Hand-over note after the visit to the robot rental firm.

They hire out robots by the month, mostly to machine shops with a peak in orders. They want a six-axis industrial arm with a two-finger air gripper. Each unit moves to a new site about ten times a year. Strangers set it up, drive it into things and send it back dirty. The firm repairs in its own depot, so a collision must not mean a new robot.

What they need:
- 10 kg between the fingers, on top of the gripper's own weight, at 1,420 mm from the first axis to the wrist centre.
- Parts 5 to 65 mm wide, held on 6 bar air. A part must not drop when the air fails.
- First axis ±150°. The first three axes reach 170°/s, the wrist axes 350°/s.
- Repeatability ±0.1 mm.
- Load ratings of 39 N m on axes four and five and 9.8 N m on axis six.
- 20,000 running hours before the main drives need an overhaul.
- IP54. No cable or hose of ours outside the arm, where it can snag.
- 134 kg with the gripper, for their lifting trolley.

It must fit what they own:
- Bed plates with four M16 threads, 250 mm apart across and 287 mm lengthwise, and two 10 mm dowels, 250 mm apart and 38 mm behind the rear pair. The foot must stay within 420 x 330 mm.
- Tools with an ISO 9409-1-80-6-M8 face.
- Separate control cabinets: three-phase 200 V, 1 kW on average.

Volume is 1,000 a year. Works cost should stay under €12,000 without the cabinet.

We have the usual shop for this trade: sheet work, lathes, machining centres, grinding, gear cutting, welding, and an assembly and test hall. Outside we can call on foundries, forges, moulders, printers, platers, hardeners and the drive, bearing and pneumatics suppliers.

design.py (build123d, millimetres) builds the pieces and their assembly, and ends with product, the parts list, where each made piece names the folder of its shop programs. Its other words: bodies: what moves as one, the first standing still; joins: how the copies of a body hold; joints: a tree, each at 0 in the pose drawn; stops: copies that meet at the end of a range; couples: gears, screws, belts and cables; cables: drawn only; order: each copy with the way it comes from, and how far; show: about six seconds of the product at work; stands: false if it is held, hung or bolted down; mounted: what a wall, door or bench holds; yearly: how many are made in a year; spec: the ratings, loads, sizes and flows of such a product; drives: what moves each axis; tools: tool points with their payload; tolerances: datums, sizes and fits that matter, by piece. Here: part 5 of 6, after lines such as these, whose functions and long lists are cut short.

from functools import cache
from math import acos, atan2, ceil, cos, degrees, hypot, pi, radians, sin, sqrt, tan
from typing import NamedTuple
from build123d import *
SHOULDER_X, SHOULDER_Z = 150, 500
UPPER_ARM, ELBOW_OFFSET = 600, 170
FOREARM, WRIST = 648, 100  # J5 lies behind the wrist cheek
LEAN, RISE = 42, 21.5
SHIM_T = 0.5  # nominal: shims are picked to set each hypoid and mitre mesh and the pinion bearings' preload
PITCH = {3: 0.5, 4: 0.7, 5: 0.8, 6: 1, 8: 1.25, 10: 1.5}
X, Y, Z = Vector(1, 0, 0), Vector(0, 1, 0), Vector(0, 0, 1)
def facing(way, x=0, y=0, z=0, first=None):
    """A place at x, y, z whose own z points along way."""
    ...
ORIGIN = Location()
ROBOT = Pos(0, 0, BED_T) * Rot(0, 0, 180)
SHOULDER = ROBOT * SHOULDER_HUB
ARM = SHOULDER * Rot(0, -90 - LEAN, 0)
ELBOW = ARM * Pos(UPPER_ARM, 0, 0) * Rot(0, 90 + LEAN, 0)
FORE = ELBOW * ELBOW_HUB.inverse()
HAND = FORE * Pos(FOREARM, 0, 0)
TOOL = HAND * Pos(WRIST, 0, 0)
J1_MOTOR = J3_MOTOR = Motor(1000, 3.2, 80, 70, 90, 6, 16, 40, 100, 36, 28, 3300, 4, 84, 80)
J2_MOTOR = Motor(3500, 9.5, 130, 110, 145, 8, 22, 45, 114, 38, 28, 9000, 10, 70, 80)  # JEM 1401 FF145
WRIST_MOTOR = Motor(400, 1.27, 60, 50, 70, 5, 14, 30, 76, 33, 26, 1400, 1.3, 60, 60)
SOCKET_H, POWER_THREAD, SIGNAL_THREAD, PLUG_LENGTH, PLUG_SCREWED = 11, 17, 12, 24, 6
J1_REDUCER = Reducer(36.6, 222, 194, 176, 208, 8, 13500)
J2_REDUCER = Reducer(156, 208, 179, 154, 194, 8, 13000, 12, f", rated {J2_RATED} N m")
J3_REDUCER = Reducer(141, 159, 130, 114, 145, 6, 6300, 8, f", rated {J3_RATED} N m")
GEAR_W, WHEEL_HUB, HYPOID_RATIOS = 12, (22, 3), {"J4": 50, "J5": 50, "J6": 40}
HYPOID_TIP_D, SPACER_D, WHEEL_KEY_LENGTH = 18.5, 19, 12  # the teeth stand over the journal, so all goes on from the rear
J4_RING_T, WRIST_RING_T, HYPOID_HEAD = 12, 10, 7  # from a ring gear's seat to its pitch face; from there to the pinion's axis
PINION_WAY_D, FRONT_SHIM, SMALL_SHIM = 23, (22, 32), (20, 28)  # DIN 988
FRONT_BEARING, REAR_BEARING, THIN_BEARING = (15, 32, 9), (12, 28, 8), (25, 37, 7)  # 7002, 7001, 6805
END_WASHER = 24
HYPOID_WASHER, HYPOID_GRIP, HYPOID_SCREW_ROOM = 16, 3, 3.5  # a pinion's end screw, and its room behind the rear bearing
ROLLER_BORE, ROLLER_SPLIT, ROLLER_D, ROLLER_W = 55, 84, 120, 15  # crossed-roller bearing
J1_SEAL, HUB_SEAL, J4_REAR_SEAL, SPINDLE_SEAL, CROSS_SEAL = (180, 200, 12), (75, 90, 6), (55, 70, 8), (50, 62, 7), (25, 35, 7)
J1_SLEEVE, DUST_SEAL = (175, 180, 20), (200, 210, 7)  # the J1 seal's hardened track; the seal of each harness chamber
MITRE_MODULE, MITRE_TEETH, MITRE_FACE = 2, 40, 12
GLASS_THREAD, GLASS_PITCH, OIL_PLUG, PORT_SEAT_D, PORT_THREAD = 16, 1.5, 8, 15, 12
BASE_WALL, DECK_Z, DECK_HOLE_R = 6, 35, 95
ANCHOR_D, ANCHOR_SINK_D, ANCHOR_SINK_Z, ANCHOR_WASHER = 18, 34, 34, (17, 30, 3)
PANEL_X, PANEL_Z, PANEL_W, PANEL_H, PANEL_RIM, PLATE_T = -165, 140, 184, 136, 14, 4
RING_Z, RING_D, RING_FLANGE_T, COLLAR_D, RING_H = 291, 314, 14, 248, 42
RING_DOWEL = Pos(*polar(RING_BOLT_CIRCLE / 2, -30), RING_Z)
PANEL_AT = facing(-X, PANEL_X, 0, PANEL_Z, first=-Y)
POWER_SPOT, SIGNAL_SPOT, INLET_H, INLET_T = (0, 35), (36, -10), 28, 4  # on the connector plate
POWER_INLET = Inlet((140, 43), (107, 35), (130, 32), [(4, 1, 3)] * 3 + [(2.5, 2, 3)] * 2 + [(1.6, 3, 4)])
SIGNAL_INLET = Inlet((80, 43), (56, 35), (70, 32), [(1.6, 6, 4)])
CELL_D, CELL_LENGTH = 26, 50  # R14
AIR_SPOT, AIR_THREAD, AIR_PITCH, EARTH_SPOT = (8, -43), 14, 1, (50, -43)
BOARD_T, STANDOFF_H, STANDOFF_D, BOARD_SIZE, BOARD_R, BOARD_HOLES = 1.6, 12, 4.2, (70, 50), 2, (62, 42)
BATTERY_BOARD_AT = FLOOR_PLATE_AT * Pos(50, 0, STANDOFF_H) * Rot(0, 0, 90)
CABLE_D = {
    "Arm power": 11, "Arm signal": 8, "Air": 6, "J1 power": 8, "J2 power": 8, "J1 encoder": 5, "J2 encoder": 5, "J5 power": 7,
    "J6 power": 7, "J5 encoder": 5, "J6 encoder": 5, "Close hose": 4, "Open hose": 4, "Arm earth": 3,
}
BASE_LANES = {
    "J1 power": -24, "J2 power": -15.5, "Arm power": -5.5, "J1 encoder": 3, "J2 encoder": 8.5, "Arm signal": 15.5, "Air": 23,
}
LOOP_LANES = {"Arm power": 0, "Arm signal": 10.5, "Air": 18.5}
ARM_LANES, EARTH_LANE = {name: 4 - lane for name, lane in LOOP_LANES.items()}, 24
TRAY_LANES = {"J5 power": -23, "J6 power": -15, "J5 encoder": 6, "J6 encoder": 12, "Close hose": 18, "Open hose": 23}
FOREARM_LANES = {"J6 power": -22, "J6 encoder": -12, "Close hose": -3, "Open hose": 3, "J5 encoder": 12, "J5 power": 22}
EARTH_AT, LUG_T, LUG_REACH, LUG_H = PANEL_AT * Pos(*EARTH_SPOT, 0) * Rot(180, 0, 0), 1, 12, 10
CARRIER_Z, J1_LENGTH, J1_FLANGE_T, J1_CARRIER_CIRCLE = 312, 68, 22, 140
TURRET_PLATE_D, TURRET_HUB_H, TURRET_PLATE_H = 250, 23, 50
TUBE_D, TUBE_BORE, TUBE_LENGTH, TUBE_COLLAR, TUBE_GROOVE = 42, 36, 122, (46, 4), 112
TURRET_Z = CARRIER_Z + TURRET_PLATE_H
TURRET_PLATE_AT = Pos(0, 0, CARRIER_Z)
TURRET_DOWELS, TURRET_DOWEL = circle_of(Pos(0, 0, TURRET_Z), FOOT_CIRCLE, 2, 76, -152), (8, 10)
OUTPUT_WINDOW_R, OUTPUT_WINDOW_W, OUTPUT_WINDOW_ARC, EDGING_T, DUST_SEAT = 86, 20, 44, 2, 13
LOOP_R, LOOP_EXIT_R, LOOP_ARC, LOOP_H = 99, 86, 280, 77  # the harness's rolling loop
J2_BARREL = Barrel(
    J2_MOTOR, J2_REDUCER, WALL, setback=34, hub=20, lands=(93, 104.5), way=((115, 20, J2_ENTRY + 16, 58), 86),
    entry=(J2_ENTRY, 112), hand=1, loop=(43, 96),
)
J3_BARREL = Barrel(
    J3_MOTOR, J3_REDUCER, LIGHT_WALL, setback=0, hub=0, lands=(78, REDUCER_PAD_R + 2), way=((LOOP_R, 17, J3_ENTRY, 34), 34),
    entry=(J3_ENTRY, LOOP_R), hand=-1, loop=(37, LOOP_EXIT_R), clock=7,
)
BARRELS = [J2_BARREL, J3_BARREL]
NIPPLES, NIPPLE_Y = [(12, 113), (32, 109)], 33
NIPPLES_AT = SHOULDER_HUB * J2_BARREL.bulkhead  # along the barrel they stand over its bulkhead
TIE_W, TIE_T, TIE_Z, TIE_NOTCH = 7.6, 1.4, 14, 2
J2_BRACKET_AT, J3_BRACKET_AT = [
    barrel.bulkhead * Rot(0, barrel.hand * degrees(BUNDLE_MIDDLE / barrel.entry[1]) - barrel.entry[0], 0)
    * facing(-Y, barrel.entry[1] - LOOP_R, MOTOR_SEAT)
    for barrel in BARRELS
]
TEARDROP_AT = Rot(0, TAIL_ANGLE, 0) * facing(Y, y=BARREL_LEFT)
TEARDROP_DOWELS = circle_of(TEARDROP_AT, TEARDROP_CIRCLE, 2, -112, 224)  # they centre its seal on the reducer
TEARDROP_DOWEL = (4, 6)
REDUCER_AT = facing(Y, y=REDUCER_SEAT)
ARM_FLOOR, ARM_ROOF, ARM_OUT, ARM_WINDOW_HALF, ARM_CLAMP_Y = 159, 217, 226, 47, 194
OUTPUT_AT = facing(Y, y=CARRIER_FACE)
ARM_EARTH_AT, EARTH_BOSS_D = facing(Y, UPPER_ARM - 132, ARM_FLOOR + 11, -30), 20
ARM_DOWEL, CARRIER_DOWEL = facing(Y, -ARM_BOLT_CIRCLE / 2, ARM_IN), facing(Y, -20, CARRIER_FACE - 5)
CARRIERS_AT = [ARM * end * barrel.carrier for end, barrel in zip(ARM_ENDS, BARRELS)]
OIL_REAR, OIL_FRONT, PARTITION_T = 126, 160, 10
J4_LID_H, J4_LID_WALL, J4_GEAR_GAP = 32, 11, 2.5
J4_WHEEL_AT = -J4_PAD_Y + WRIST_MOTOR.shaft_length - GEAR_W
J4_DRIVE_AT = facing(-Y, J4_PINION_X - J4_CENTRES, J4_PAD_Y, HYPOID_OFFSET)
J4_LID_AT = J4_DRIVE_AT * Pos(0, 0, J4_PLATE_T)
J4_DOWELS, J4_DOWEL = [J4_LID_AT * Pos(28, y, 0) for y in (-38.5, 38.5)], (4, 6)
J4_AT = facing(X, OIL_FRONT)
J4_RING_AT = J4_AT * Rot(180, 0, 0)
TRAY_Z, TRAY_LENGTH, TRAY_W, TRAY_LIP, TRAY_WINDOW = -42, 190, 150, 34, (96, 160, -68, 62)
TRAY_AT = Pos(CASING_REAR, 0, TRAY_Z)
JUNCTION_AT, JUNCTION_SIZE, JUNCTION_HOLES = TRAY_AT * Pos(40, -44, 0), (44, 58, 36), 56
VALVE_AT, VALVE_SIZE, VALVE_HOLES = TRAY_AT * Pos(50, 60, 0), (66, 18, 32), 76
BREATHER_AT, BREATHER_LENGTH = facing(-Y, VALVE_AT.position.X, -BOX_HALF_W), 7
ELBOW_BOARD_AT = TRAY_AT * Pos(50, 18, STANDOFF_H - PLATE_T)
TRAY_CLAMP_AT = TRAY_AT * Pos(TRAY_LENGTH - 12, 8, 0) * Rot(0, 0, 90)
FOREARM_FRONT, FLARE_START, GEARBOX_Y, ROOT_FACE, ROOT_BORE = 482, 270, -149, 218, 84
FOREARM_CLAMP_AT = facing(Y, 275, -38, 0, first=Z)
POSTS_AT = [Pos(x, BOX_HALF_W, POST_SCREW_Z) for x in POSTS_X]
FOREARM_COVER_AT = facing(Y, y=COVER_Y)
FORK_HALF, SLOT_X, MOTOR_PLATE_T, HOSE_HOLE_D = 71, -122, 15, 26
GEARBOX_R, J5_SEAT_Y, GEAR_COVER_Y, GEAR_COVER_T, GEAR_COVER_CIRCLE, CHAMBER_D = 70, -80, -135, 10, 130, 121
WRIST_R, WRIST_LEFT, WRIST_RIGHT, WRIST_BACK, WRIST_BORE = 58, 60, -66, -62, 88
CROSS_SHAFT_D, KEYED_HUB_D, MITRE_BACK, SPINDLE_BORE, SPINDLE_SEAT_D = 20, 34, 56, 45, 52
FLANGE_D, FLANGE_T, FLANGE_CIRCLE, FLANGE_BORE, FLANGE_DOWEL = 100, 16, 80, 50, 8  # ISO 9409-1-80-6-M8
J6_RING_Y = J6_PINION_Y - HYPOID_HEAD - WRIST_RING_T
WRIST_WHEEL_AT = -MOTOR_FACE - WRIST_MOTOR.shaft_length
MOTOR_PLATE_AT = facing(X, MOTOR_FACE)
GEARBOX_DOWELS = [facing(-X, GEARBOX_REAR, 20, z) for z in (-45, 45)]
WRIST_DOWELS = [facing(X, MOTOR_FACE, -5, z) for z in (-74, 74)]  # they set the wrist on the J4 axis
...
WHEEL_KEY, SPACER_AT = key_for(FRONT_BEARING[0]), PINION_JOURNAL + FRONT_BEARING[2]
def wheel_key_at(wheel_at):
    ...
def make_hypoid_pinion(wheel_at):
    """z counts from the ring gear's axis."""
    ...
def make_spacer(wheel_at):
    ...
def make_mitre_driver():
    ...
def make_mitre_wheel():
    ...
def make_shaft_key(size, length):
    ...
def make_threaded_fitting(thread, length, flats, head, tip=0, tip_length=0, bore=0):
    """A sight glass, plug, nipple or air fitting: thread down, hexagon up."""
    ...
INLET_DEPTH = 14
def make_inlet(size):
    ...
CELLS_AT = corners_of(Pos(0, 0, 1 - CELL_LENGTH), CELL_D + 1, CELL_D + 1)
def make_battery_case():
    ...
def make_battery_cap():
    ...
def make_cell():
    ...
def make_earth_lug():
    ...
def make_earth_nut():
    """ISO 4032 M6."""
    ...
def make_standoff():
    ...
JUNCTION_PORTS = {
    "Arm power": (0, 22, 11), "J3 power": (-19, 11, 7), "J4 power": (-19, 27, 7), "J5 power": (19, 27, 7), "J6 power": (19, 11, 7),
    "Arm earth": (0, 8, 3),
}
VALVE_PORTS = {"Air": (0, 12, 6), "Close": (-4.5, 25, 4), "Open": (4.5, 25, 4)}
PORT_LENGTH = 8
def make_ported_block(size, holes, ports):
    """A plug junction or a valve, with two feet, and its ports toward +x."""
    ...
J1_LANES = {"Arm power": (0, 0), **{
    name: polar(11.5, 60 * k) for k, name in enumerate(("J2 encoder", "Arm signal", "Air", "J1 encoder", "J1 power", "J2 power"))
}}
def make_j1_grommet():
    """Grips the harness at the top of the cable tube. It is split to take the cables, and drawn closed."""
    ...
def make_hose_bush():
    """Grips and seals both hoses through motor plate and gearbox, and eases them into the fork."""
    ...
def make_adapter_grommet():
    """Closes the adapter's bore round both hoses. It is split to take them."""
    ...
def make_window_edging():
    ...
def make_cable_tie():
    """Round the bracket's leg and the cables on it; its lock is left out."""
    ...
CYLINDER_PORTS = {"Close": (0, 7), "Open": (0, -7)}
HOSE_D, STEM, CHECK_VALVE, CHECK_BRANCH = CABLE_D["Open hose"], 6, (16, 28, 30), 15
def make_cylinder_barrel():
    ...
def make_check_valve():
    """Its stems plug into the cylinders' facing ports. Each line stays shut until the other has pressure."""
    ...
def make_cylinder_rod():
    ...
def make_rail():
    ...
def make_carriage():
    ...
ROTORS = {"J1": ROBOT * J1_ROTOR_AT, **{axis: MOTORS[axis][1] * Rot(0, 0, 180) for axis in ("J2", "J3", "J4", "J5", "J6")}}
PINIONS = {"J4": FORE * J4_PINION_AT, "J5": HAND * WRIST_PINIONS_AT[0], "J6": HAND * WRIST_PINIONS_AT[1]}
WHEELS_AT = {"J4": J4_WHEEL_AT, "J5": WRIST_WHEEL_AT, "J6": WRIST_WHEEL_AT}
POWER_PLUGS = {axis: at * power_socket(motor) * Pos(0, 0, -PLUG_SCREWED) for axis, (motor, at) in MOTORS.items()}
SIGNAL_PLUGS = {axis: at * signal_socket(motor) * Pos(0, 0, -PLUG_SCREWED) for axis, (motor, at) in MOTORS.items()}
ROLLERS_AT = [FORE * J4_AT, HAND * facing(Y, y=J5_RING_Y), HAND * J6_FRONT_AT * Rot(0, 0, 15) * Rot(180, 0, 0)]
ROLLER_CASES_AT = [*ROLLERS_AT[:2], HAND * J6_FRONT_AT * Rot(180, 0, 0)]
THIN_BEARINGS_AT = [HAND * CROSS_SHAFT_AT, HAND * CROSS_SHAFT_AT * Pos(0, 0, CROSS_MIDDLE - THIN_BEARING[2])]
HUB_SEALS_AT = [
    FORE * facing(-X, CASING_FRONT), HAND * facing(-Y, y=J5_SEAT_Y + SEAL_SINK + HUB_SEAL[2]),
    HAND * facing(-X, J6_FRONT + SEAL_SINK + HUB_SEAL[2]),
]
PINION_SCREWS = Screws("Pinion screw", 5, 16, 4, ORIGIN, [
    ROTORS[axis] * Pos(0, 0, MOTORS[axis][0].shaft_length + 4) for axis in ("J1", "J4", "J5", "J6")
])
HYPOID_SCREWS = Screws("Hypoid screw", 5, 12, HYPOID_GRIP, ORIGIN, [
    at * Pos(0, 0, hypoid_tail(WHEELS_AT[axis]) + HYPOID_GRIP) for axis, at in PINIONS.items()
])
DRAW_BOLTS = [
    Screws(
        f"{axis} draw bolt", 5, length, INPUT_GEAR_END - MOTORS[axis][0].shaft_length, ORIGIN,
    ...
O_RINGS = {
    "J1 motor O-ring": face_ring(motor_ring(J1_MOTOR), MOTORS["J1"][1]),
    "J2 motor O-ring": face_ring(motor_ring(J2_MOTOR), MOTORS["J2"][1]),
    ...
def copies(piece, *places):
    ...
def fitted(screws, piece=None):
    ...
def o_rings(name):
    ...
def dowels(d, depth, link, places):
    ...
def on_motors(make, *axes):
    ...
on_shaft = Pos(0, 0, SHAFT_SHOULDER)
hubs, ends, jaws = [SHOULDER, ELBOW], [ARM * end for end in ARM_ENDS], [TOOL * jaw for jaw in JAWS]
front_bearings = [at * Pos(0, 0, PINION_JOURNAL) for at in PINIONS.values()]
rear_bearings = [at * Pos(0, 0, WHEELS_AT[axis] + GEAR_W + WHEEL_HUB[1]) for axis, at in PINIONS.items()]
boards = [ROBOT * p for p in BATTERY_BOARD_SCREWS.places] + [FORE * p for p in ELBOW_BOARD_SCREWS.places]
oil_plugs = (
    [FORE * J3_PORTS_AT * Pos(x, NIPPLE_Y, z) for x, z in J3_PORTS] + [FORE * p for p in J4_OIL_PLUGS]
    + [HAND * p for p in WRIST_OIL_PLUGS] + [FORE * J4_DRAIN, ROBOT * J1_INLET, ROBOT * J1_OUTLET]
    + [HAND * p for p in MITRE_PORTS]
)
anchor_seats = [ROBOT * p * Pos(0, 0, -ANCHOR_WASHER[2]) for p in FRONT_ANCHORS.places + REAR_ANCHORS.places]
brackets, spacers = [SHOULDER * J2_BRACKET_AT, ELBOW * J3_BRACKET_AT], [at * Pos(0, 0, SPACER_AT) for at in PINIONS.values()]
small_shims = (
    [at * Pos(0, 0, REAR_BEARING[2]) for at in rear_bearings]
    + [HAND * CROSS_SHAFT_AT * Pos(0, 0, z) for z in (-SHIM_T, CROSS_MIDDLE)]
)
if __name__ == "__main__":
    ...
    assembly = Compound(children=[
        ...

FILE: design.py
        FORE * TRAY_AT * make_tray(),  # Tray-1
        FORE * ELBOW_BOARD_AT * make_elbow_board(),  # Elbow board-1
        *copies(make_hose_guide(), *[FORE * at for at in POSTS_AT]),  # Hose guide
        FORE * J4_AT * make_j4_housing(),  # J4 housing-1
        FORE * J4_AT * make_j4_shaft(),  # J4 shaft-1
        FORE * J4_AT * make_j4_liner(),  # J4 liner-1
        FORE * J4_DRIVE_AT * make_j4_drive_plate(),  # J4 drive plate-1
        FORE * J4_LID_AT * make_j4_gear_lid(),  # J4 gear lid-1
        ROTORS["J4"] * on_shaft * make_j4_pinion(),  # J4 pinion-1
        rear_bearings[0] * Rot(180, 0, 0) * make_j4_wheel(),  # J4 wheel-1
        *copies(make_ring_gear_shim(), FORE * J4_RING_AT, HAND * J5_RING_AT),  # Ring gear shim
        FORE * make_forearm(),  # Forearm-1
        FORE * FOREARM_COVER_AT * make_forearm_cover(),  # Forearm cover-1
        HAND * MOTOR_PLATE_AT * make_motor_plate(),  # Motor plate-1
        HAND * make_wrist_gearbox(),  # Wrist gearbox-1
        HAND * GEAR_COVER_AT * make_gear_cover(),  # Gear cover-1
        HAND * CHEEK_AT * make_wrist_cheek(),  # Wrist cheek-1
        *copies(make_wrist_pinion(), *[ROTORS[axis] * on_shaft for axis in ("J5", "J6")]),  # Wrist pinion
        *copies(make_wrist_wheel(), *turned_over(rear_bearings[1:])),  # Wrist wheel
        HAND * make_wrist_housing(),  # Wrist housing-1
        HAND * J5_HUB_AT * make_j5_hub(),  # J5 hub-1
        HAND * CROSS_SHAFT_AT * make_cross_shaft(),  # Cross shaft-1
        HAND * SIDE_CAP_AT * make_side_cap(),  # Side cap-1
        HAND * J6_AT * make_spindle(),  # Spindle-1
        HAND * MOUTH_AT * make_bell_mouth(),  # Bell mouth-1
        HAND * J6_FRONT_AT * make_nose_ring(),  # Nose ring-1
        HAND * J6_FRONT_AT * make_tool_flange(),  # Tool flange-1
        TOOL * ADAPTER_AT * make_adapter(),  # Adapter-1
        TOOL * BACK_PLATE_AT * make_back_plate(),  # Back plate-1
        TOOL * make_gripper_body(),  # Gripper body-1
        TOOL * GRIP_PINION_AT * make_gripper_pinion(),  # Gripper pinion-1
        *copies(make_rack(), *[jaw * Pos(ROD_X, y, 0) for jaw, y in zip(jaws, RACKS_Y)]),  # Rack
        *copies(make_jaw_slider(), *jaws),  # Jaw slider
        *copies(make_jaw_end_plate(), *[jaw * END_PLATE_AT for jaw in jaws]),  # Jaw end plate
        *copies(make_finger(), *[jaw * FINGER_AT for jaw in jaws]),  # Finger
        *copies(make_finger_pad(), *[jaw * Pos(GRIP_X, 0, GRIP_HALF) for jaw in jaws]),  # Finger pad
        *on_motors(make_motor_stator, "J1"),  # J1 motor
        *on_motors(make_motor_rotor, "J1"),  # J1 rotor
        *on_motors(make_motor_brake, "J1"),  # J1 brake
        *on_motors(make_motor_encoder, "J1"),  # J1 encoder
        *on_motors(make_motor_stator, "J2"),  # J2 motor
        *on_motors(make_motor_rotor, "J2"),  # J2 rotor
        *on_motors(make_motor_brake, "J2"),  # J2 brake
        *on_motors(make_motor_encoder, "J2"),  # J2 encoder
        *on_motors(make_motor_stator, "J3"),  # J3 motor
        *on_motors(make_motor_rotor, "J3"),  # J3 rotor
        *on_motors(make_motor_brake, "J3"),  # J3 brake
        *on_motors(make_motor_encoder, "J3"),  # J3 encoder
        *on_motors(make_motor_stator, *PINIONS),  # Wrist motor
        *on_motors(make_motor_rotor, *PINIONS),  # Wrist rotor
        *on_motors(make_motor_brake, *PINIONS),  # Wrist brake
        *on_motors(make_motor_encoder, *PINIONS),  # Wrist encoder
        *copies(make_plug(POWER_THREAD), *POWER_PLUGS.values()),  # Power plug
        *copies(make_plug(SIGNAL_THREAD), *SIGNAL_PLUGS.values()),  # Encoder plug
        ROBOT * TURRET_PLATE_AT * make_j1_case(),  # J1 reducer case-1
        ROBOT * TURRET_PLATE_AT * make_j1_carrier(),  # J1 reducer carrier-1
        ROBOT * TURRET_PLATE_AT * make_j1_input(),  # J1 reducer input-1
        SHOULDER * J2_BARREL.bulkhead * REDUCER_AT * make_reducer_case(J2_BARREL, J2_SCREWS),  # J2 reducer case-1
        ends[0] * J2_BARREL.bulkhead * REDUCER_AT * make_reducer_carrier(J2_BARREL, OUTPUT_SCREWS[0]),  # J2 reducer carrier-1
        ROTORS["J2"] * make_reducer_input(J2_MOTOR),  # J2 reducer input-1
        ELBOW * REDUCER_AT * make_reducer_case(J3_BARREL, J3_SCREWS),  # J3 reducer case-1
        ends[1] * REDUCER_AT * make_reducer_carrier(J3_BARREL, OUTPUT_SCREWS[1]),  # J3 reducer carrier-1
        ROTORS["J3"] * make_reducer_input(J3_MOTOR),  # J3 reducer input-1
        FORE * J4_RING_AT * make_bolted_ring(J4_RING_T, J4_INNER_SCREWS, J4_RING_AT),  # J4 ring gear-1
        PINIONS["J4"] * make_hypoid_pinion(J4_WHEEL_AT),  # J4 hypoid pinion-1
        HAND * J5_RING_AT * make_bolted_ring(WRIST_RING_T, J5_INNER_SCREWS, J5_RING_AT),  # J5 ring gear-1
        PINIONS["J5"] * make_hypoid_pinion(WRIST_WHEEL_AT),  # J5 hypoid pinion-1
        HAND * facing(Y, y=J6_RING_Y) * make_keyed_ring(),  # J6 ring gear-1
        PINIONS["J6"] * make_hypoid_pinion(WRIST_WHEEL_AT),  # J6 hypoid pinion-1
        HAND * facing(-Y) * make_mitre_driver(),  # Mitre driver-1
        HAND * ADAPTER_AT * make_mitre_wheel(),  # Mitre wheel-1
        *copies(make_shaft_key(CROSS_KEY, CROSS_KEY_LENGTH), *[HAND * CROSS_SHAFT_AT * at for at in CROSS_KEYS_AT]),  # Key
        *copies(make_shaft_key(WHEEL_KEY, WHEEL_KEY_LENGTH), *[at * wheel_key_at(WHEELS_AT[axis]) for axis, at in PINIONS.items()]),  # Wheel key
        spacers[0] * make_spacer(J4_WHEEL_AT),  # J4 spacer-1
        *copies(make_spacer(WRIST_WHEEL_AT), *spacers[1:]),  # Wrist spacer
        *copies(make_shim(*FRONT_SHIM), *[at * Pos(0, 0, -SHIM_T) for at in front_bearings]),  # Front shim
        *copies(make_shim(*SMALL_SHIM), *small_shims),  # Small shim
        *copies(make_roller_inner(), *ROLLERS_AT),  # Crossed roller inner
        *copies(make_roller_outer(), *ROLLER_CASES_AT),  # Crossed roller outer
        *copies(make_ball_bearing(*FRONT_BEARING, True), *front_bearings),  # Front bearing inner
        *copies(make_ball_bearing(*FRONT_BEARING, False), *front_bearings),  # Front bearing outer
        *copies(make_ball_bearing(*REAR_BEARING, True), *rear_bearings),  # Rear bearing inner
        *copies(make_ball_bearing(*REAR_BEARING, False), *rear_bearings),  # Rear bearing outer
        *copies(make_ball_bearing(*THIN_BEARING, True), *THIN_BEARINGS_AT),  # Thin bearing inner
        *copies(make_ball_bearing(*THIN_BEARING, False), *THIN_BEARINGS_AT),  # Thin bearing outer
        HAND * CHEEK_AT * make_ball_bearing(*THIN_BEARING, True),  # Cheek bearing inner-1
        HAND * CHEEK_AT * make_ball_bearing(*THIN_BEARING, False),  # Cheek bearing outer-1
        ROBOT * facing(-Z, z=RING_Z + RING_H) * make_lip_seal(*J1_SEAL),  # J1 seal-1
        ROBOT * facing(-Z, z=CARRIER_Z + TURRET_HUB_H) * make_sleeve(*J1_SLEEVE),  # J1 seal sleeve-1
        *copies(make_lip_seal(*DUST_SEAL), *[hub * TEARDROP_AT * Pos(0, 0, DUST_SEAT - DUST_SEAL[2]) for hub in hubs]),  # Dust ring
        *copies(make_lip_seal(*HUB_SEAL), *HUB_SEALS_AT),  # Hub seal
        FORE * facing(X, OIL_REAR - J4_REAR_SEAL[2]) * make_lip_seal(*J4_REAR_SEAL),  # J4 rear seal-1
        HAND * facing(X, WRIST_BACK + MOUTH_PILOT) * make_lip_seal(*SPINDLE_SEAL),  # Spindle seal-1
        HAND * J5_HUB_AT * Pos(0, 0, CROSS_SEAL_Z) * make_lip_seal(*CROSS_SEAL),  # Cross shaft seal-1
        *copies(make_lip_seal(*RACK_SEAL), *[jaw * Pos(ROD_X, y, BODY_HALF - RACK_SEAL[2]) for jaw, y in zip(jaws, RACKS_Y)]),  # Rack seal
        *o_rings("J1 motor O-ring"),  # J1 motor O-ring

        *o_rings("J2 motor O-ring"),  # J2 motor O-ring
        *o_rings("J3 motor O-ring"),  # J3 motor O-ring
        *o_rings("Wrist motor O-ring"),  # Wrist motor O-ring
        *o_rings("J1 case O-ring"),  # J1 case O-ring
        *o_rings("J1 carrier O-ring"),  # J1 carrier O-ring
        *o_rings("Tube O-ring"),  # Tube O-ring
        *o_rings("J2 case O-ring"),  # J2 case O-ring
        *o_rings("J3 case O-ring"),  # J3 case O-ring
        *o_rings("Carrier O-ring"),  # Carrier O-ring
        *o_rings("J4 housing O-ring"),  # J4 housing O-ring
        *o_rings("J4 sleeve O-ring"),  # J4 sleeve O-ring
        *o_rings("Gear cover O-ring"),  # Gear cover O-ring
        *o_rings("Side cap O-ring"),  # Side cap O-ring
        *o_rings("Nose O-ring"),  # Nose O-ring
        *o_rings("Spindle O-ring"),  # Spindle O-ring
        *copies(make_threaded_fitting(GLASS_THREAD, 7, 21, 5, 15, 2, 11), FORE * J4_LID_AT * Pos(0, 0, J4_LID_H), HAND * GEAR_COVER_AT * Pos(0, 0, GEAR_COVER_T)),  # Sight glass
        *copies(make_threaded_fitting(OIL_PLUG, 8, 11, 4), *oil_plugs),  # Oil plug
        *copies(make_threaded_fitting(OIL_PLUG, 8, 12, 6, 11, 14), *[ROBOT * NIPPLES_AT * Pos(x, NIPPLE_Y, z) for x, z in NIPPLES]),  # Grease nipple
        ROBOT * PANEL_AT * Pos(*AIR_SPOT, PLATE_T) * make_threaded_fitting(AIR_THREAD, INLET_DEPTH, 17, 5, 12, 10, 6),  # Air inlet-1
        ROBOT * PANEL_AT * Pos(*POWER_SPOT, PLATE_T) * make_inlet(POWER_INLET),  # Power inlet-1
        ROBOT * PANEL_AT * Pos(*SIGNAL_SPOT, PLATE_T) * make_inlet(SIGNAL_INLET),  # Inlet-1
        *copies(make_earth_lug(), ROBOT * EARTH_AT, ARM * ARM_EARTH_AT),  # Earth lug
        ROBOT * EARTH_AT * Pos(0, 0, LUG_T) * make_earth_nut(),  # Earth nut-1
        ROBOT * BATTERY_AT * make_battery_case(),  # Battery case-1
        ROBOT * BATTERY_AT * make_battery_cap(),  # Battery cap-1
        *copies(make_cell(), *[ROBOT * BATTERY_AT * at for at in CELLS_AT]),  # Cell
        *copies(make_standoff(), *[p * Pos(0, 0, -BOARD_T - STANDOFF_H) for p in boards]),  # Standoff
        FORE * JUNCTION_AT * make_ported_block(JUNCTION_SIZE, JUNCTION_HOLES, JUNCTION_PORTS),  # Power junction-1
        FORE * VALVE_AT * make_ported_block(VALVE_SIZE, VALVE_HOLES, VALVE_PORTS),  # Valve-1
        FORE * BREATHER_AT * make_threaded_fitting(GLASS_THREAD, BREATHER_LENGTH, 22, 5, 20, 9),  # Breather-1
        ROBOT * Pos(0, 0, TURRET_Z + TUBE_COLLAR[1]) * make_j1_grommet(),  # J1 grommet-1
        HAND * MOTOR_PLATE_AT * make_hose_bush(),  # Hose bush-1
        TOOL * ADAPTER_AT * Pos(0, 0, ADAPTER_FLOOR) * make_adapter_grommet(),  # Adapter grommet-1
        *copies(make_window_edging(), *[end * OUTPUT_AT for end in ends]),  # Window edging
        *copies(make_cable_tie(), *brackets),  # Cable tie
        *copies(make_cylinder_barrel(), *[TOOL * at for at in CYLINDERS_AT]),  # Cylinder
        *copies(make_cylinder_rod(), *[TOOL * at for at in CYLINDERS_AT]),  # Piston
        TOOL * Pos(ROD_X, CYLINDER_Y, 0) * make_check_valve(),  # Check valve-1
        *copies(make_rail(), *[TOOL * Pos(BODY_FRONT, y, 0) for y in RAILS_Y]),  # Rail
        *copies(make_carriage(), *[jaw * at for jaw in jaws for at in CARRIAGES_AT]),  # Carriage
        TOOL * facing(-X, BODY_FRONT, GRIP_PINION_Y) * make_dowel(AXLE_D, AXLE_LENGTH),  # Pinion axle-1
        *dowels(*TURRET_DOWEL, ROBOT, TURRET_DOWELS),  # Turret dowel
        *dowels(*J4_DOWEL, FORE, J4_DOWELS),  # J4 lid dowel
        *dowels(6, 8, HAND, GEARBOX_DOWELS + CHEEK_DOWELS),  # Gearbox dowel
        *dowels(FLANGE_DOWEL, 8, TOOL, [FLANGE_DOWEL_AT]),  # Flange dowel
        *dowels(8, 8, ORIGIN, [ROBOT * RING_DOWEL, *[end * ARM_DOWEL for end in ends], FORE * ROOT_DOWEL]),  # Link dowel
        *dowels(6, 8, ORIGIN, [at * CARRIER_DOWEL for at in CARRIERS_AT]),  # Carrier dowel
        *dowels(*TEARDROP_DOWEL, ORIGIN, [hub * p for hub in hubs for p in TEARDROP_DOWELS]),  # Teardrop dowel
        *dowels(6, 8, HAND, WRIST_DOWELS),  # Wrist dowel
        *fitted(PINION_SCREWS, make_end_screw(PINION_SCREWS)),  # Pinion screw
        *fitted(CROSS_SCREWS, make_end_screw(CROSS_SCREWS)),  # Cross shaft screw
        *fitted(HYPOID_SCREWS, make_end_screw(HYPOID_SCREWS, HYPOID_WASHER)),  # Hypoid screw
        *copies(make_sleeve(*ANCHOR_WASHER), *anchor_seats),  # Anchor washer
        *fitted(FRONT_ANCHORS),  # Front anchor bolt
        *fitted(REAR_ANCHORS),  # Rear anchor bolt
        *fitted(FLOOR_SCREWS),  # Floor plate screw
        *fitted(PANEL_SCREWS),  # Connector plate screw
        *fitted(INLET_SCREWS),  # Inlet screw
        *fitted(BATTERY_SCREWS),  # Battery cap screw
        *fitted(EARTH_SCREWS),  # Earth screw
        *fitted(BATTERY_BOARD_SCREWS),  # Battery board screw
        *fitted(BASE_CLAMP_SCREWS),  # Base clamp screw
        *fitted(RING_SCREWS),  # J1 ring screw
        *fitted(J1_CASE_SCREWS),  # J1 case screw
        *fitted(J1_CARRIER_SCREWS),  # J1 carrier screw
        *fitted(CENTRE_GEAR_SCREWS),  # Centre gear screw
        *fitted(TURRET_SCREWS),  # Turret screw
        *fitted(STOP_HOLDER_SCREWS),  # Stop holder screw
        *fitted(STOP_ARM_SCREWS),  # Stop arm screw
        *fitted(J1_MOTOR_SCREWS),  # J1 motor screw
        *fitted(LID_SCREWS),  # Turret lid screw
        *fitted(J2_SCREWS.case),  # J2 case screw
        *fitted(J2_SCREWS.motor),  # J2 motor screw
        *fitted(J2_SCREWS.tail),  # J2 teardrop bolt
        *fitted(J2_SCREWS.ring),  # J2 teardrop screw
        *fitted(J2_SCREWS.cap),  # J2 cap screw
        *fitted(J2_SCREWS.bracket),  # J2 bracket screw
        *fitted(J3_SCREWS.case),  # J3 case screw
        *fitted(J3_SCREWS.motor),  # J3 motor screw
        *fitted(J3_SCREWS.tail),  # J3 teardrop bolt
        *fitted(J3_SCREWS.ring),  # J3 teardrop screw
        *fitted(J3_SCREWS.cap),  # J3 cap screw
        *fitted(J3_SCREWS.bracket),  # J3 bracket screw
        *fitted(OUTPUT_SCREWS[0]),  # J2 carrier screw
        *fitted(OUTPUT_SCREWS[1]),  # J3 carrier screw
        *fitted(ARM_BOLTS[0]),  # J2 arm bolt
        *fitted(ARM_BOLTS[1]),  # J3 arm bolt
        *fitted(DRAW_BOLTS[0]),  # J2 draw bolt
        *fitted(DRAW_BOLTS[1]),  # J3 draw bolt
        *fitted(ARM_COVER_SCREWS),  # Arm cover screw
        *fitted(ARM_CLAMP_SCREWS),  # Arm clamp screw
        *fitted(ARM_EARTH_SCREWS),  # Arm earth screw
        *fitted(J4_HOUSING_SCREWS),  # J4 housing screw
        *fitted(J4_OUTER_SCREWS),  # J4 bearing screw
        *fitted(J4_INNER_SCREWS),  # J4 ring gear screw
        *fitted(ROOT_SCREWS),  # Forearm screw
        *fitted(J4_PLATE_SCREWS),  # J4 drive screw
        *fitted(J4_LID_SCREWS),  # J4 lid screw
        *fitted(J4_MOTOR_SCREWS),  # J4 motor screw
        *fitted(TRAY_SCREWS),  # Tray screw
        *fitted(JUNCTION_SCREWS),  # Junction screw
        *fitted(VALVE_SCREWS),  # Valve screw
        *fitted(ELBOW_BOARD_SCREWS),  # Elbow board screw
        *fitted(TRAY_CLAMP_SCREWS),  # Tray clamp screw
        *fitted(END_COVER_SCREWS),  # End cover screw
        *fitted(CASING_POST_SCREWS),  # Casing post screw
        *fitted(COVER_POST_SCREWS),  # Cover post screw
        *fitted(COVER_SCREWS),  # Forearm cover screw
        *fitted(FOREARM_CLAMP_SCREWS),  # Forearm clamp screw
        *fitted(GEARBOX_SCREWS),  # Gearbox screw
        *fitted(MOTOR_PLATE_SCREWS),  # Motor plate screw
        *fitted(WRIST_MOTOR_SCREWS),  # Wrist motor screw
        *fitted(CHEEK_SCREWS),  # Cheek screw
        *fitted(J5_OUTER_SCREWS),  # J5 bearing screw
        *fitted(J5_INNER_SCREWS),  # J5 ring gear screw
        *fitted(GEAR_COVER_SCREWS),  # Gear cover screw
        *fitted(SIDE_CAP_SCREWS),  # Side cap screw
        *fitted(MOUTH_SCREWS),  # Bell mouth screw
        *fitted(NOSE_SCREWS),  # Nose ring screw
        *fitted(FLANGE_SCREWS),  # Tool flange screw
        *fitted(ADAPTER_SCREWS),  # Adapter screw
        *fitted(BODY_SCREWS),  # Gripper screw
        *fitted(RAIL_SCREWS),  # Rail screw
        *fitted(CYLINDER_SCREWS),  # Cylinder screw
        *fitted(CARRIAGE_SCREWS[0]),  # Upper carriage screw
        *fitted(CARRIAGE_SCREWS[1]),  # Lower carriage screw
        *fitted(FINGER_SCREWS[0]),  # Upper finger screw
        *fitted(FINGER_SCREWS[1]),  # Lower finger screw
        *fitted(END_PLATE_SCREWS[0]),  # Upper end plate screw
        *fitted(END_PLATE_SCREWS[1]),  # Lower end plate screw
        *fitted(RACK_SCREWS[0]),  # Upper rack screw
        *fitted(RACK_SCREWS[1]),  # Lower rack screw
        *fitted(ROD_SCREWS[0]),  # Upper piston rod screw
        *fitted(ROD_SCREWS[1]),  # Lower piston rod screw
    ])


# ---------------------------------------------------------------- the harness
BEND = 3.2  # diameters


def spot(link, *point):
    return (link * Pos(*point)).position


def toward(link, way):
    return [round(v, 5) for v in spot(link, *way) - link.position]


def on(body, link, *points):
    return [(body, spot(link, *p)) for p in points]


def run(d, corners):
    """Points and directions along straights joined by bends."""
    ways = [(b[1] - a[1]).normalized() for a, b in zip(corners, corners[1:])]
    through = [(*corners[0], ways[0])]
    for (body, corner), into, out in zip(corners[1:], ways, ways[1:]):
        turn = radians(into.get_angle(out))
        reach = BEND * d * tan(turn / 2)
        middle = [(
            corner + (out - into).normalized() * BEND * d * (1 / cos(turn / 2) - 1), (into + out).normalized(),
        )] if turn > 1 else []
        arc = [
            (corner - into * reach, into), *middle, (corner + out * reach, out),
        ] if turn > 0.1 else [(corner, (into + out).normalized())]
        through += [(body, p, way) for p, way in arc if (p - through[-1][1]).length > 1]
    return through + [(*corners[-1], ways[-1])]


def backward(through):
    return [(body, p, -way) for body, p, way in reversed(through)]


def rolling_loop(housing, hub, barrel, leave, lane):
    """From the bulkhead round the reducer, back in a U and out through the output plate.

    lane: the offset from the outermost cable.
    """
    (entry, entry_r), hand, (floor, roll_r) = barrel.entry, barrel.hand, barrel.loop
    low, high, bend = floor + lane, floor + LOOP_H - lane, 34 + lane
    first, last = hand * entry + degrees(33 / entry_r), hand * leave + degrees(38 / LOOP_EXIT_R)
    far, turn = (LOOP_ARC + first + last) / 2, (high - low) / 2
    out, back = ceil((far - first) / 30), ceil((far - last) / 30)
    at = lambda radius, angle, y: spot(hub, radius * cos(radians(hand * angle)), y, radius * sin(radians(hand * angle)))
    drift = lambda r0, r1, t: r0 + (r1 - r0) * (1 - cos(pi * min(max(t, 0), 1))) / 2
    stretches = [
        (2, lambda t: at(entry_r, first - degrees(bend * cos(t * pi / 2) / entry_r), low - bend + bend * sin(t * pi / 2))),
        (out, lambda t: at(drift(entry_r, LOOP_R, t * out / 2), first + (far - first) * t, low)),
        (4, lambda t: at(
            drift(LOOP_R, roll_r, (t - 0.2) / 0.8), far + degrees(turn * sin(t * pi) / roll_r), low + turn - turn * cos(t * pi),
        )),
        (back, lambda t: at(drift(roll_r, LOOP_EXIT_R, t), far + (last - far) * t, high)),
        (2, lambda t: at(LOOP_EXIT_R, last - degrees(bend * sin(t * pi / 2) / LOOP_EXIT_R), high + bend - bend * cos(t * pi / 2))),
    ]
    steps = [(n, path, k / count) for n, (count, path) in enumerate(stretches) for k in range(count + (n == 4))]
    return [(housing if n + t < 2.6 else "upper arm", path(t), (path(t + 1e-4) - path(t)).normalized()) for n, path, t in steps]


def from_base(name, start):
    """From the connector plate under the clamp and up through J1."""
    d, lane, (x, y) = CABLE_D[name], BASE_LANES[name], J1_LANES[name]
    floor = DECK_Z + d / 2
    return on(
        "base", ROBOT, (INLET_BACK, *start), (-92, lane, start[1]), (-92, lane, floor), (x, lane, floor), (x, lane, 100),
    ) + on("turret", ROBOT, (x, y, 225), (x, y, TURRET_Z - 10))


def into_plug(body, plug, d, more=1.5):
    return on(body, plug, (0, 0, PLUG_LENGTH + BEND * d + more), (0, 0, PLUG_LENGTH))


def trunk(name, start, turret_way, elbow_way):
    """From the base to the elbow casing."""
    d, lane = CABLE_D[name], LOOP_LANES[name]
    shoulder = rolling_loop("turret", SHOULDER, J2_BARREL, 90 + LEAN, lane)
    elbow = rolling_loop("elbow casing", ELBOW, J3_BARREL, 270 + LEAN, lane)
    ahead = lambda p, length: (p[0], p[1] + p[2] * length)
    z, y = (ARM.inverse() * Pos(shoulder[-1][1])).position.Z, ARM_CLAMP_Y + d / 2
    risen = lambda p: ahead(p, y - (ARM.inverse() * Pos(p[1])).position.Y)
    to_tie = (SHOULDER.inverse() * Pos(shoulder[0][1])).position.Y - J2_BRACKET_AT.position.Y + TIE_Z + TIE_W
    to_shoulder = from_base(name, start) + on("turret", ROBOT, *turret_way) + [
        ahead(shoulder[0], -to_tie - BEND * d - 2), shoulder[0][:2],
    ]
    along_arm = [
        shoulder[-1][:2], risen(shoulder[-1]), *on("upper arm", ARM, (150, y, z), (UPPER_ARM - 150, y, z)),
        risen(elbow[-1]), elbow[-1][:2],
    ]
    to_tray = [elbow[0][:2], ahead(elbow[0], -BEND * d - 2), *elbow_way]
    return d, run(d, to_shoulder)[:-1] + shoulder + run(d, along_arm)[1:-1] + backward(elbow) + run(d, to_tray)[1:]


def port(at, size, ports, name, ahead):
    """A point in front of a port of the junction or the valve, and the port."""
    y, z, _ = ports[name]
    return on("elbow casing", FORE * at, (size[0] / 2 + ahead, y, z), (size[0] / 2 + (PORT_LENGTH if abs(y) > 5 else 1), y, z))


def junction(name, ahead):
    return port(JUNCTION_AT, JUNCTION_SIZE, JUNCTION_PORTS, name, ahead)


def valve(name, ahead):
    return port(VALVE_AT, VALVE_SIZE, VALVE_PORTS, name, ahead)


ELBOW_HEADERS = {
    "Arm signal": (27, 0), "J3 encoder": (15, -11), "J4 encoder": (4, -11), "J5 encoder": (4, 11), "J6 encoder": (15, 11),
    "Valve": (-20, 15),
}
BATTERY_HEADERS = {"Battery": (15, 14), "Backup": (-15, 14)}


def header(name, height):
    return on("elbow casing", FORE * ELBOW_BOARD_AT, (*ELBOW_HEADERS[name], height), (*ELBOW_HEADERS[name], BOARD_T))


def in_casing(*points):
    return on("elbow casing", FORE, *points)


def through_j4(name, bore):
    """Under the tray's clamp, through the J4 bore and under the forearm's clamp."""
    (clamp, middle, _), (x, y, _) = TRAY_CLAMP_AT.position, FOREARM_CLAMP_AT.position
    d, lane, forearm_lane = CABLE_D[name], middle + TRAY_LANES[name], FOREARM_LANES[name]
    return in_casing((clamp - 22, lane, TRAY_Z + d / 2), (clamp + 22, lane, TRAY_Z + d / 2), (40, *bore)) + on(
        "forearm", FORE, (ROOT_FACE - 6, *bore), (x - 16, y + d / 2, forearm_lane), (x + 22, y + d / 2, forearm_lane),
    )


def to_wrist_motor(axis, plugs, d, x):
    plug = (FORE.inverse() * plugs[axis]).position
    return on("forearm", FORE, (x, plug.Y + PLUG_LENGTH + BEND * d + 1.5, plug.Z)) + into_plug("forearm", plugs[axis], d)


COIL_TURNS, COIL_SLANT, COIL_EASE = 7, radians(80), 30  # a twin coiled hose lies in the spindle


def coil(way):
    """One hose of the twin coil: it eases from straight into its turns and out again. way: the side on which it starts."""
    ease = lambda slant: (COIL_EASE * sin(slant), COIL_EASE * (1 - cos(slant)) / COIL_R, slant)
    (x0, a0, _), whole, count = ease(COIL_SLANT), 2 * pi * COIL_TURNS, 6 * COIL_TURNS
    lead_of = lambda angle: x0 + (angle - a0) * COIL_R / tan(COIL_SLANT)
    eased = [ease(COIL_SLANT * k / 3) for k in range(3)]
    steady = [(lead_of(a), a, COIL_SLANT) for a in (a0 + (whole - 2 * a0) * k / count for k in range(count + 1))]
    length = lead_of(whole - a0) + x0
    return [
        (
            "wrist" if x < length / 2 else "flange",
            spot(HAND, WRIST_BACK - 4 + x, way * COIL_R * cos(a), way * COIL_R * sin(a)),
            Vector(toward(HAND, (cos(slant), -way * sin(slant) * sin(a), way * sin(slant) * cos(a)))),
        )
        for x, a, slant in eased + steady + [(length - x, whole - a, slant) for x, a, slant in reversed(eased)]
    ]


def hose(name, bore):
    """From the valve to the check valve. The coil gives the 160 mm that J5 draws, takes them back, and takes J6's twist."""
    y, z, start = HOSE_LANES[name], FOREARM_LANES[f"{name} hose"], FOREARM_CLAMP_AT.position.Y + HOSE_D / 2
    turns, end = coil(y / abs(y)), CYLINDER_Y + CYLINDER_PORTS[name][1]
    forearm = on("forearm", FORE, (318, start, z), (350, y, z), (FOREARM_FRONT - 20, y, 0), (FOREARM + SLOT_X + 10, y, 0))
    first, last = turns[0], turns[-1]
    to_wrist = valve(name, 20)[::-1] + through_j4(f"{name} hose", bore) + forearm + [(first[0], first[1] - first[2] * 8), first[:2]]
    to_jaws = [last[:2], *on(  # straight through the adapter's grommet, and then across to the check valve
        "flange", TOOL, (19.5, COIL_R * y / abs(y), 0), (27.5, end, 0), (ROD_X - CHECK_BRANCH, end, 0),
    )]
    return HOSE_D, run(HOSE_D, to_wrist)[:-1] + turns + run(HOSE_D, to_jaws)[1:]

def arm_earth(elbow_way):
    """From the power junction back through the elbow's loop to the upper arm's own earth screw."""
    d, loop = CABLE_D["Arm earth"], rolling_loop("elbow casing", ELBOW, J3_BARREL, 270 + LEAN, EARTH_LANE)
    first, last, lug = loop[0], loop[-1], ARM * ARM_EARTH_AT
    to_loop = junction("Arm earth", 40)[::-1] + elbow_way + [(first[0], first[1] - first[2] * (BEND * d + 2)), first[:2]]
    over = LUG_H + BEND * d + 2
    rise = (last[0], last[1] + last[2] * (ARM_EARTH_AT.position.Y + over - (ARM.inverse() * Pos(last[1])).position.Y))
    to_lug = [last[:2], rise, *on("upper arm", lug, (LUG_REACH, 0, over), (LUG_REACH, 0, LUG_H))]
    return d, run(d, to_loop)[:-1] + loop + run(d, to_lug)[1:]


def lead(d, corners):
    return d, run(d, corners)


# Supply rails, all from the cabinet:
#   motor phases  3 x 200 V from six amplifiers; peak 18 A for J1 and J3, 20 A for J2, 8 A for each wrist motor. J1 to J3 enter
#                 by 40 A contacts and 1.5 mm2 cores, the wrist motors by 16 A contacts and 0.5 mm2; the junction bears 32 A
#   brakes        24 V, 0.5 A each, by a pair and a relay for each axis, so that one can be freed alone; they close when it is cut
#   earth         from the power inlet to the stud on the connector plate, in each power cable to its motor and link, and from
#                 the power junction by a lead of its own to the upper arm, which has no motor
#   control       24 V, 1 A in the arm's signal cable; the elbow board makes 5 V, 0.5 A of it for the J3 to J6 encoders
#   encoders      5 V for J1 and J2 in their own cables; 6 V backup for all six from the four cells, by the battery board
#   air           6 bar to the 5/2 valve, whose 24 V coil the elbow board switches; without current the jaws close,
#                 and without air the check valve at the cylinders keeps them shut
# The cabinet fuses each rail, and its two-channel stop chain cuts the amplifiers and the brake relays.
# Where the harness twists or rolls it is no jacketed cable but loose, greased ETFE cores of 2 mm at most in a braided sleeve,
# so each core bends at 14 diameters or more. It is drawn in with its crimp contacts bare, and these then latch into their plugs.
POWER_Z, SIGNAL_Z = PANEL_Z + POWER_SPOT[1], PANEL_Z + SIGNAL_SPOT[1]
INLET_BACK, EARTH_Z, LUG_TIP = PANEL_X - PLATE_T + INLET_DEPTH, POWER_Z + 13, spot(EARTH_AT, LUG_REACH, 0, LUG_H)
BATTERY_BACK = spot(BATTERY_AT, 0, 0, -CELL_LENGTH - 2)
HARNESS = {
    "J1 power": lead(
        8,
        from_base("J1 power", (-38, POWER_Z)) + on("turret", ROBOT, (*J1_LANES["J1 power"], 402), (-8, -94, 440))
        + into_plug("turret", POWER_PLUGS["J1"], 8),
    ),
    "J2 power": lead(
        8,
        from_base("J2 power", (-22, POWER_Z))
        + on("turret", ROBOT, (*J1_LANES["J2 power"], 392), (8, -74, 432), (8, -74, SHOULDER_Z))
        + into_plug("turret", POWER_PLUGS["J2"], 8)[1:],
    ),
    "J1 encoder": lead(
        5,
        from_base("J1 encoder", (-30, SIGNAL_Z)) + on("turret", ROBOT, (*J1_LANES["J1 encoder"], 470), (-14, -86, 500))
        + into_plug("turret", SIGNAL_PLUGS["J1"], 5),
    ),
    "J2 encoder": lead(
        5,
        from_base("J2 encoder", (-23, SIGNAL_Z))
        + on("turret", ROBOT, (*J1_LANES["J2 encoder"], 385), (62, -30, 420), (62, -95, 465))
        + into_plug("turret", SIGNAL_PLUGS["J2"], 5),
    ),
    "Arm power": trunk(
        "Arm power", (-6, POWER_Z), [(0, 0, 400), (38, -71, 440)], in_casing((-104, -44, -130)) + junction("Arm power", 62),
    ),
    "Arm signal": trunk(
        "Arm signal", (-15, SIGNAL_Z), [(*J1_LANES["Arm signal"], 440), (4, -58, 490)],
        in_casing((-60, -26, -192), (-92, -4, -135), (-98, 4, 4)) + header("Arm signal", 37),
    ),
    "Air": trunk(
        "Air", (-AIR_SPOT[0], PANEL_Z + AIR_SPOT[1]), [(*J1_LANES["Air"], 490), (0, -54, 524)],
        in_casing((-58, -42, -212), (-76, -38, -176), (-106, -14, -135), (-120, 52, -85)) + valve("Air", 29),
    ),
    "J3 power": lead(
        7, junction("J3 power", 50)[::-1] + in_casing((-116, -58, -122)) + into_plug("elbow casing", POWER_PLUGS["J3"], 7),
    ),
    "J4 power": lead(7, junction("J4 power", 100)[::-1] + into_plug("elbow casing", POWER_PLUGS["J4"], 7)),
    "J5 power": lead(
        7, junction("J5 power", 45)[::-1] + through_j4("J5 power", (-12, -9)) + to_wrist_motor("J5", POWER_PLUGS, 7, 325),
    ),
    "J6 power": lead(
        7, junction("J6 power", 45)[::-1] + through_j4("J6 power", (-5, -15)) + to_wrist_motor("J6", POWER_PLUGS, 7, 325),
    ),
    "J3 encoder": lead(
        5,
        header("J3 encoder", 52)[::-1] + in_casing((-84, -34, 16), (-82, -56, -70), (-92, -80, -105))
        + into_plug("elbow casing", SIGNAL_PLUGS["J3"], 5, 2),
    ),
    "J4 encoder": lead(5, header("J4 encoder", 64)[::-1] + into_plug("elbow casing", SIGNAL_PLUGS["J4"], 5)),
    "J5 encoder": lead(
        5,
        header("J5 encoder", 44)[::-1] + in_casing((-125, 26, 8)) + through_j4("J5 encoder", (-1, -7.5))
        + to_wrist_motor("J5", SIGNAL_PLUGS, 5, 330),
    ),
    "J6 encoder": lead(
        5,
        header("J6 encoder", 30)[::-1] + in_casing((-128, 24, -4)) + through_j4("J6 encoder", (2, -14))
        + to_wrist_motor("J6", SIGNAL_PLUGS, 5, 330),
    ),
    "Valve coil": lead(3, header("Valve", 38)[::-1] + on(
        "elbow casing", FORE * VALVE_AT, (-20, 0, VALVE_SIZE[2] + 15), (-20, 0, VALVE_SIZE[2]),
    )),
    "Close hose": hose("Close", (8, -14)),
    "Open hose": hose("Open", (9, -7.5)),
    "Earth": lead(4, on("base", ROBOT, (INLET_BACK, -48, EARTH_Z), (-128, -62, EARTH_Z), (-128, *tuple(LUG_TIP)[1:]), LUG_TIP)),
    "Arm earth": arm_earth(in_casing((-128, -44, -150), (-84, -54, -196), (-58, -54, -224))),
    "Battery lead": lead(3, on("base", ROBOT, BATTERY_BACK, BATTERY_BACK + X * 110) + on(
        "base", ROBOT * BATTERY_BOARD_AT, (*BATTERY_HEADERS["Battery"], 55), (*BATTERY_HEADERS["Battery"], BOARD_T),
    )),
    "Backup lead": lead(
        3,
        on("base", ROBOT, (INLET_BACK, -55, SIGNAL_Z), (0, -55, SIGNAL_Z)) + on(
            "base", ROBOT * BATTERY_BOARD_AT, (*BATTERY_HEADERS["Backup"], 50), (*BATTERY_HEADERS["Backup"], BOARD_T),
        ),
    ),
}


# ---------------------------------------------------------------- the product
YELLOW, DARK, STEEL, BLACK = "#dcdc2c paint", "#4c4f52 paint", "steel", "black plastic"
CAST, WROUGHT = "aluminium A356", "aluminium 6061-T6"
SHEET, PLATE, SHIM_STEEL, RUBBER = "steel DC01", "structural steel S355", "spring steel", "rubber NBR"
GEAR_STEEL, SHAFT_STEEL = "case-hardening steel 16MnCr5", "alloy steel 42CrMo4"
WEAR_STEEL, ACETAL = "wear steel 450 HB", "acetal (POM)"
MADE = {
    (CAST, DARK): ["Base", "J1 ring"],
    (CAST, YELLOW): [
        "Turret", "Teardrop cover", "Barrel cap", "Upper arm", "Arm cover", "Elbow casing", "End cover", "J4 drive plate",
        "Forearm", "Forearm cover", "Wrist gearbox", "Wrist housing",
    ],
    (WROUGHT, YELLOW): [
        "Turret plate", "Turret lid", "J4 gear lid", "Motor plate", "Gear cover", "Wrist cheek", "Side cap", "Nose ring",
    ],
    (WROUGHT, "aluminium"): [
        "Output plate", "J4 housing", "Adapter", "Back plate", "Gripper body", "Jaw slider", "Jaw end plate", "Finger",
        "J2 output plate",
    ],
    (WROUGHT, DARK): ["Stop holder", "Floor plate"],
    (PLATE, "blackened steel"): ["Stop pin"],
    (WEAR_STEEL, "blackened steel"): ["Stop arm"],
    (ACETAL, BLACK): ["Bell mouth", "J4 liner"],
    (PLATE, YELLOW): ["Hose guide"],
    (PLATE, "zinc steel"): ["Connector plate", "Tray"],
    (SHEET, "zinc steel"): ["Harness clamp", "Loop bracket"],
    (SHIM_STEEL, STEEL): ["Ring gear shim"],
    (GEAR_STEEL, STEEL): ["Centre gear", "J1 pinion", "J4 pinion", "J4 wheel", "Wrist pinion", "Wrist wheel"],
    (SHAFT_STEEL, STEEL): ["J4 shaft", "J5 hub", "Cross shaft", "Spindle", "Gripper pinion"],
    (SHAFT_STEEL, "blackened steel"): ["Tool flange", "Rack"],
    ("steel C45", "blackened steel"): ["Cable tube"],
    (RUBBER, "grey rubber"): ["Finger pad"],
    (RUBBER, "black rubber"): ["Base clamp pad", "Arm clamp pad", "Tray clamp pad", "Forearm clamp pad"],
    ("FR4", "green plastic"): ["Battery board", "Elbow board"],
}


def thread(at, d, pitch, z0, z1, male=False):
    return {"male": male, "d": d, "pitch": pitch, "from": list(spot(at, 0, 0, z0)), "to": list(spot(at, 0, 0, z1))}


def threads(screws, frame, more=3):
    return [thread(frame.inverse() * p, screws.d, PITCH[screws.d], -screws.grip, -screws.length - more) for p in screws.places]


def bought(name, finish, grams, material="steel", **more):
    return {"bought": name, "finish": finish, "material": material, "grams": round(grams, 1), **more}


def motor_pieces(axis, motor):
    rating = f"200 V {motor.watts} W, {motor.newton_metres} N m"
    name = f"AC servo motor {rating}, {motor.flange} flange, with oil seal, 24 V brake of {motor.holds} N m and absolute encoder"
    return {
        f"{axis} motor": bought(
            name, "black paint", 0.58 * motor.grams,
            threads=[thread(power_socket(motor), POWER_THREAD, 1, 0, -PLUG_SCREWED - 1, True)],
        ),
        f"{axis} rotor": bought(name, STEEL, 0.2 * motor.grams, threads=[thread(
            ORIGIN, 5, PITCH[5], motor.shaft_length, motor.shaft_length - 15,
        )]),
        f"{axis} brake": bought(name, "dark grey paint", 0.18 * motor.grams),
        f"{axis} encoder": bought(
            name, "#c0281e plastic", 0.04 * motor.grams, "PBT-GF30",
            threads=[thread(signal_socket(motor), SIGNAL_THREAD, 1, 0, -PLUG_SCREWED - 1, True)],
        ),
    }


def reducer_pieces(axis, reducer, carrier=(), hub=()):
    name = f"two-stage cycloidal reducer {reducer.ratio}:1 with main bearings, {reducer.flange} flange{reducer.rating}"
    return {
        f"{axis} reducer case": bought(name, "blackened steel", 0.37 * reducer.grams),
        f"{axis} reducer carrier": bought(name, STEEL, (0.56 if hub else 0.61) * reducer.grams, threads=list(carrier)),
        f"{axis} reducer input": bought(name, STEEL, (0.07 if hub else 0.02) * reducer.grams, threads=list(hub)),
    }


def hypoid_pieces(axis, kind):
    name = f"hypoid reducer set {HYPOID_RATIOS[axis]}:1, lapped as a pair, {kind} with tapped end"
    tapped = threads(HYPOID_SCREWS, PINIONS[axis])[list(PINIONS).index(axis)]
    return {
        f"{axis} ring gear": bought(name, STEEL, 560 if axis == "J6" else 430),
        f"{axis} hypoid pinion": bought(name, STEEL, 220, threads=[tapped]),
    }


def angular_bearing(name, number, sizes, grams):
    item = "angular-contact ball bearing {} B, {} x {} x {}".format(number, *sizes)
    return {f"{name} inner": bought(item, STEEL, 0.4 * grams), f"{name} outer": bought(item, STEEL, 0.6 * grams)}


def shim(sizes):
    return bought("shim ring DIN 988 {} x {} x {}".format(*sizes, SHIM_T), STEEL, 1.5)


def seal(sizes, kind="NBR"):
    return bought("lip seal {} x {} x {} {}".format(*sizes, kind), "black rubber", sizes[1] * sizes[2] / 28, RUBBER)


def spacer(wheel_at):
    length = wheel_at - SPACER_AT
    return bought(f"ground bearing spacer {FRONT_BEARING[0]} x {SPACER_D} x {length}", STEEL, 0.82 * length)


def end_screw(screws, grams, washer=END_WASHER):
    return bought(
        f"countersunk socket screw M{screws.d}x{screws.length} with captive shaft-end washer {washer}", "blackened steel",
        grams, threads=[thread(ORIGIN, screws.d, PITCH[screws.d], SHIM_T - screws.grip, -screws.length, True)],
    )


def fitting(name, finish, grams, d, pitch, length):
    return bought(name, finish, grams, threads=[thread(ORIGIN, d, pitch, 0, -length, True)])


CROSSED_ROLLER = f"crossed-roller bearing {ROLLER_BORE} x {ROLLER_D} x {ROLLER_W} with mounting holes"
CHEEK_BEARING = "ball bearing 6805-2RS, {} x {} x {}, greased for life".format(*THIN_BEARING)  # it lies outside both baths
CYLINDER = f"double-acting block air cylinder {PISTON_D} x {STROKE}, 10 bar, with axial push-in ports"
BATTERY_CASE = "battery case for four C cells, with cap"
CARRIER_THREADS = [threads(screws, barrel.bulkhead * REDUCER_AT) for screws, barrel in zip(OUTPUT_SCREWS, BARRELS)]
OUTPUT_PLATES = ["J2 output plate", "Output plate"]
PIECES = {
    **{
        name: {"folder": name.lower().replace(" ", "_"), "material": material, "finish": finish}
        for (material, finish), names in MADE.items()
        for name in names
    },
    **motor_pieces("J1", J1_MOTOR), **motor_pieces("J2", J2_MOTOR), **motor_pieces("J3", J3_MOTOR),
    **motor_pieces("Wrist", WRIST_MOTOR),
    **reducer_pieces("J1", J1_REDUCER, threads(STOP_ARM_SCREWS, TURRET_PLATE_AT), threads(CENTRE_GEAR_SCREWS, TURRET_PLATE_AT)),
    **reducer_pieces("J2", J2_REDUCER, CARRIER_THREADS[0]), **reducer_pieces("J3", J3_REDUCER, CARRIER_THREADS[1]),
    **hypoid_pieces("J4", "bolted ring, short pinion"), **hypoid_pieces("J5", "bolted ring, long pinion"),
    **hypoid_pieces("J6", "ring with taper bore, long pinion"),
    "Mitre driver": bought(
        f"ground mitre gear module {MITRE_MODULE}, {MITRE_TEETH} teeth, taper bore {CROSS_SHAFT_D} with keyway", STEEL, 400,
    ),
    "Mitre wheel": bought(
        f"ground mitre gear module {MITRE_MODULE}, {MITRE_TEETH} teeth, bore {SPINDLE_SEAT_D}, tapped", STEEL, 420,
        threads=threads(FLANGE_SCREWS, ADAPTER_AT),
    ),
    "Key": bought(f"parallel key DIN 6885 A {CROSS_KEY.width} x {CROSS_KEY.width} x {CROSS_KEY_LENGTH}", STEEL, 4),
    "Wheel key": bought(f"parallel key DIN 6885 A {WHEEL_KEY.width} x {WHEEL_KEY.width} x {WHEEL_KEY_LENGTH}", STEEL, 2),
    "J4 spacer": spacer(J4_WHEEL_AT), "Wrist spacer": spacer(WRIST_WHEEL_AT),
    "Crossed roller inner": bought(CROSSED_ROLLER, STEEL, 380),
    "Crossed roller outer": bought(CROSSED_ROLLER, STEEL, 620),
    **angular_bearing("Front bearing", 7002, FRONT_BEARING, 32), **angular_bearing("Rear bearing", 7001, REAR_BEARING, 22),
    "Thin bearing inner": {"bought": "BEARING 6805"}, "Thin bearing outer": {"bought": "BEARING 6805"},
    "Cheek bearing inner": bought(CHEEK_BEARING, STEEL, 9), "Cheek bearing outer": bought(CHEEK_BEARING, STEEL, 13),
    "Front shim": shim(FRONT_SHIM), "Small shim": shim(SMALL_SHIM),
    "J1 seal": seal(J1_SEAL), "Hub seal": seal(HUB_SEAL), "J4 rear seal": seal(J4_REAR_SEAL), "Spindle seal": seal(SPINDLE_SEAL),
    "Rack seal": seal(RACK_SEAL), "Cross shaft seal": seal(CROSS_SEAL), "Dust ring": seal(DUST_SEAL, "with dry-running PTFE lip"),
    "J1 seal sleeve": bought("seal wear sleeve {} x {} x {}, hardened and plunge-ground".format(*J1_SLEEVE), STEEL, 220),
    **{name: {"bought": f"ORING {bore:g}x{cord}"} for name, (bore, cord, _) in O_RINGS.items()},
    "Power plug": bought(
        "keyed circular plug M17, 8 poles, 630 V 20 A", "nickel", 40, "zinc",
        threads=[thread(ORIGIN, POWER_THREAD, 1, 0, PLUG_SCREWED)],
    ),
    "Encoder plug": bought(
        "keyed circular plug M12, 8 poles, shielded", "nickel", 18, "zinc",
        threads=[thread(ORIGIN, SIGNAL_THREAD, 1, 0, PLUG_SCREWED)],
    ),
    "Sight glass": fitting("oil sight glass M16x1.5", "brass", 18, GLASS_THREAD, GLASS_PITCH, 7),
    "Oil plug": fitting("sealing bolt M8x8", "blackened steel", 6, OIL_PLUG, PITCH[OIL_PLUG], 8),
    "Grease nipple": fitting("grease nipple M8 with cap", BLACK, 10, OIL_PLUG, PITCH[OIL_PLUG], 8),
    "Air inlet": fitting("bulkhead push-in fitting M14x1 for 6 mm hose", "nickel", 25, AIR_THREAD, AIR_PITCH, INLET_DEPTH),
    "Power inlet": bought(
        "keyed modular panel connector, size 24B, 400 V: 9 poles of 40 A, 12 of 16 A, 12 of 10 A for the brakes, and earth",
        "grey paint", 340, "aluminium A380",
    ),
    "Inlet": bought("keyed panel connector for signals, size 6B, 24 poles and screen, 10 A", "grey paint", 160, "aluminium A380"),
    "Earth lug": bought("crimp ring terminal M6, 2.5 mm2, bent square", "nickel", 3, "copper"),
    "Earth nut": {"bought": "ISO4032 M6"},
    "Battery case": bought(BATTERY_CASE, BLACK, 70, "ABS"),
    "Battery cap": bought(BATTERY_CASE, BLACK, 20, "ABS"),
    "Cell": bought("alkaline cell LR14 (C) 1.5 V", "nickel", 66),
    "Standoff": {"bought": f"STANDOFF M3x{STANDOFF_H}"},
    "Power junction": bought(
        "plug-in motor power distributor, four ways with brake pairs and an earth terminal, 500 V 32 A", "grey plastic", 120,
        "PA6-GF30 V0",
    ),
    "Valve": bought("5/2 solenoid valve 24 V 1 W with push-in fittings and silencers", "aluminium", 85, "aluminium A380"),
    "Breather": fitting(
        "sintered breather M16x1.5 with splash cap and sealing ring", "nickel", 25, GLASS_THREAD, GLASS_PITCH, BREATHER_LENGTH,
    ),
    "J1 grommet": bought("split multi-cable grommet 36", "black rubber", 14, RUBBER),
    "Hose bush": bought("sealing grommet 26 for two 4 mm hoses, with bend relief", "black rubber", 30, RUBBER),
    "Adapter grommet": bought("split sealing grommet 40 for two 4 mm hoses", "black rubber", 21, RUBBER),
    "Window edging": bought("edge-protection strip, cut to the window", "black rubber", 12, RUBBER),
    "Cable tie": bought(f"cable tie {TIE_W} x 200, 540 N", BLACK, 2, "PA6"),
    "Cylinder": bought(CYLINDER, "aluminium", 230, WROUGHT, threads=threads(CYLINDER_SCREWS, CYLINDERS_AT[0], 2)[:4]),
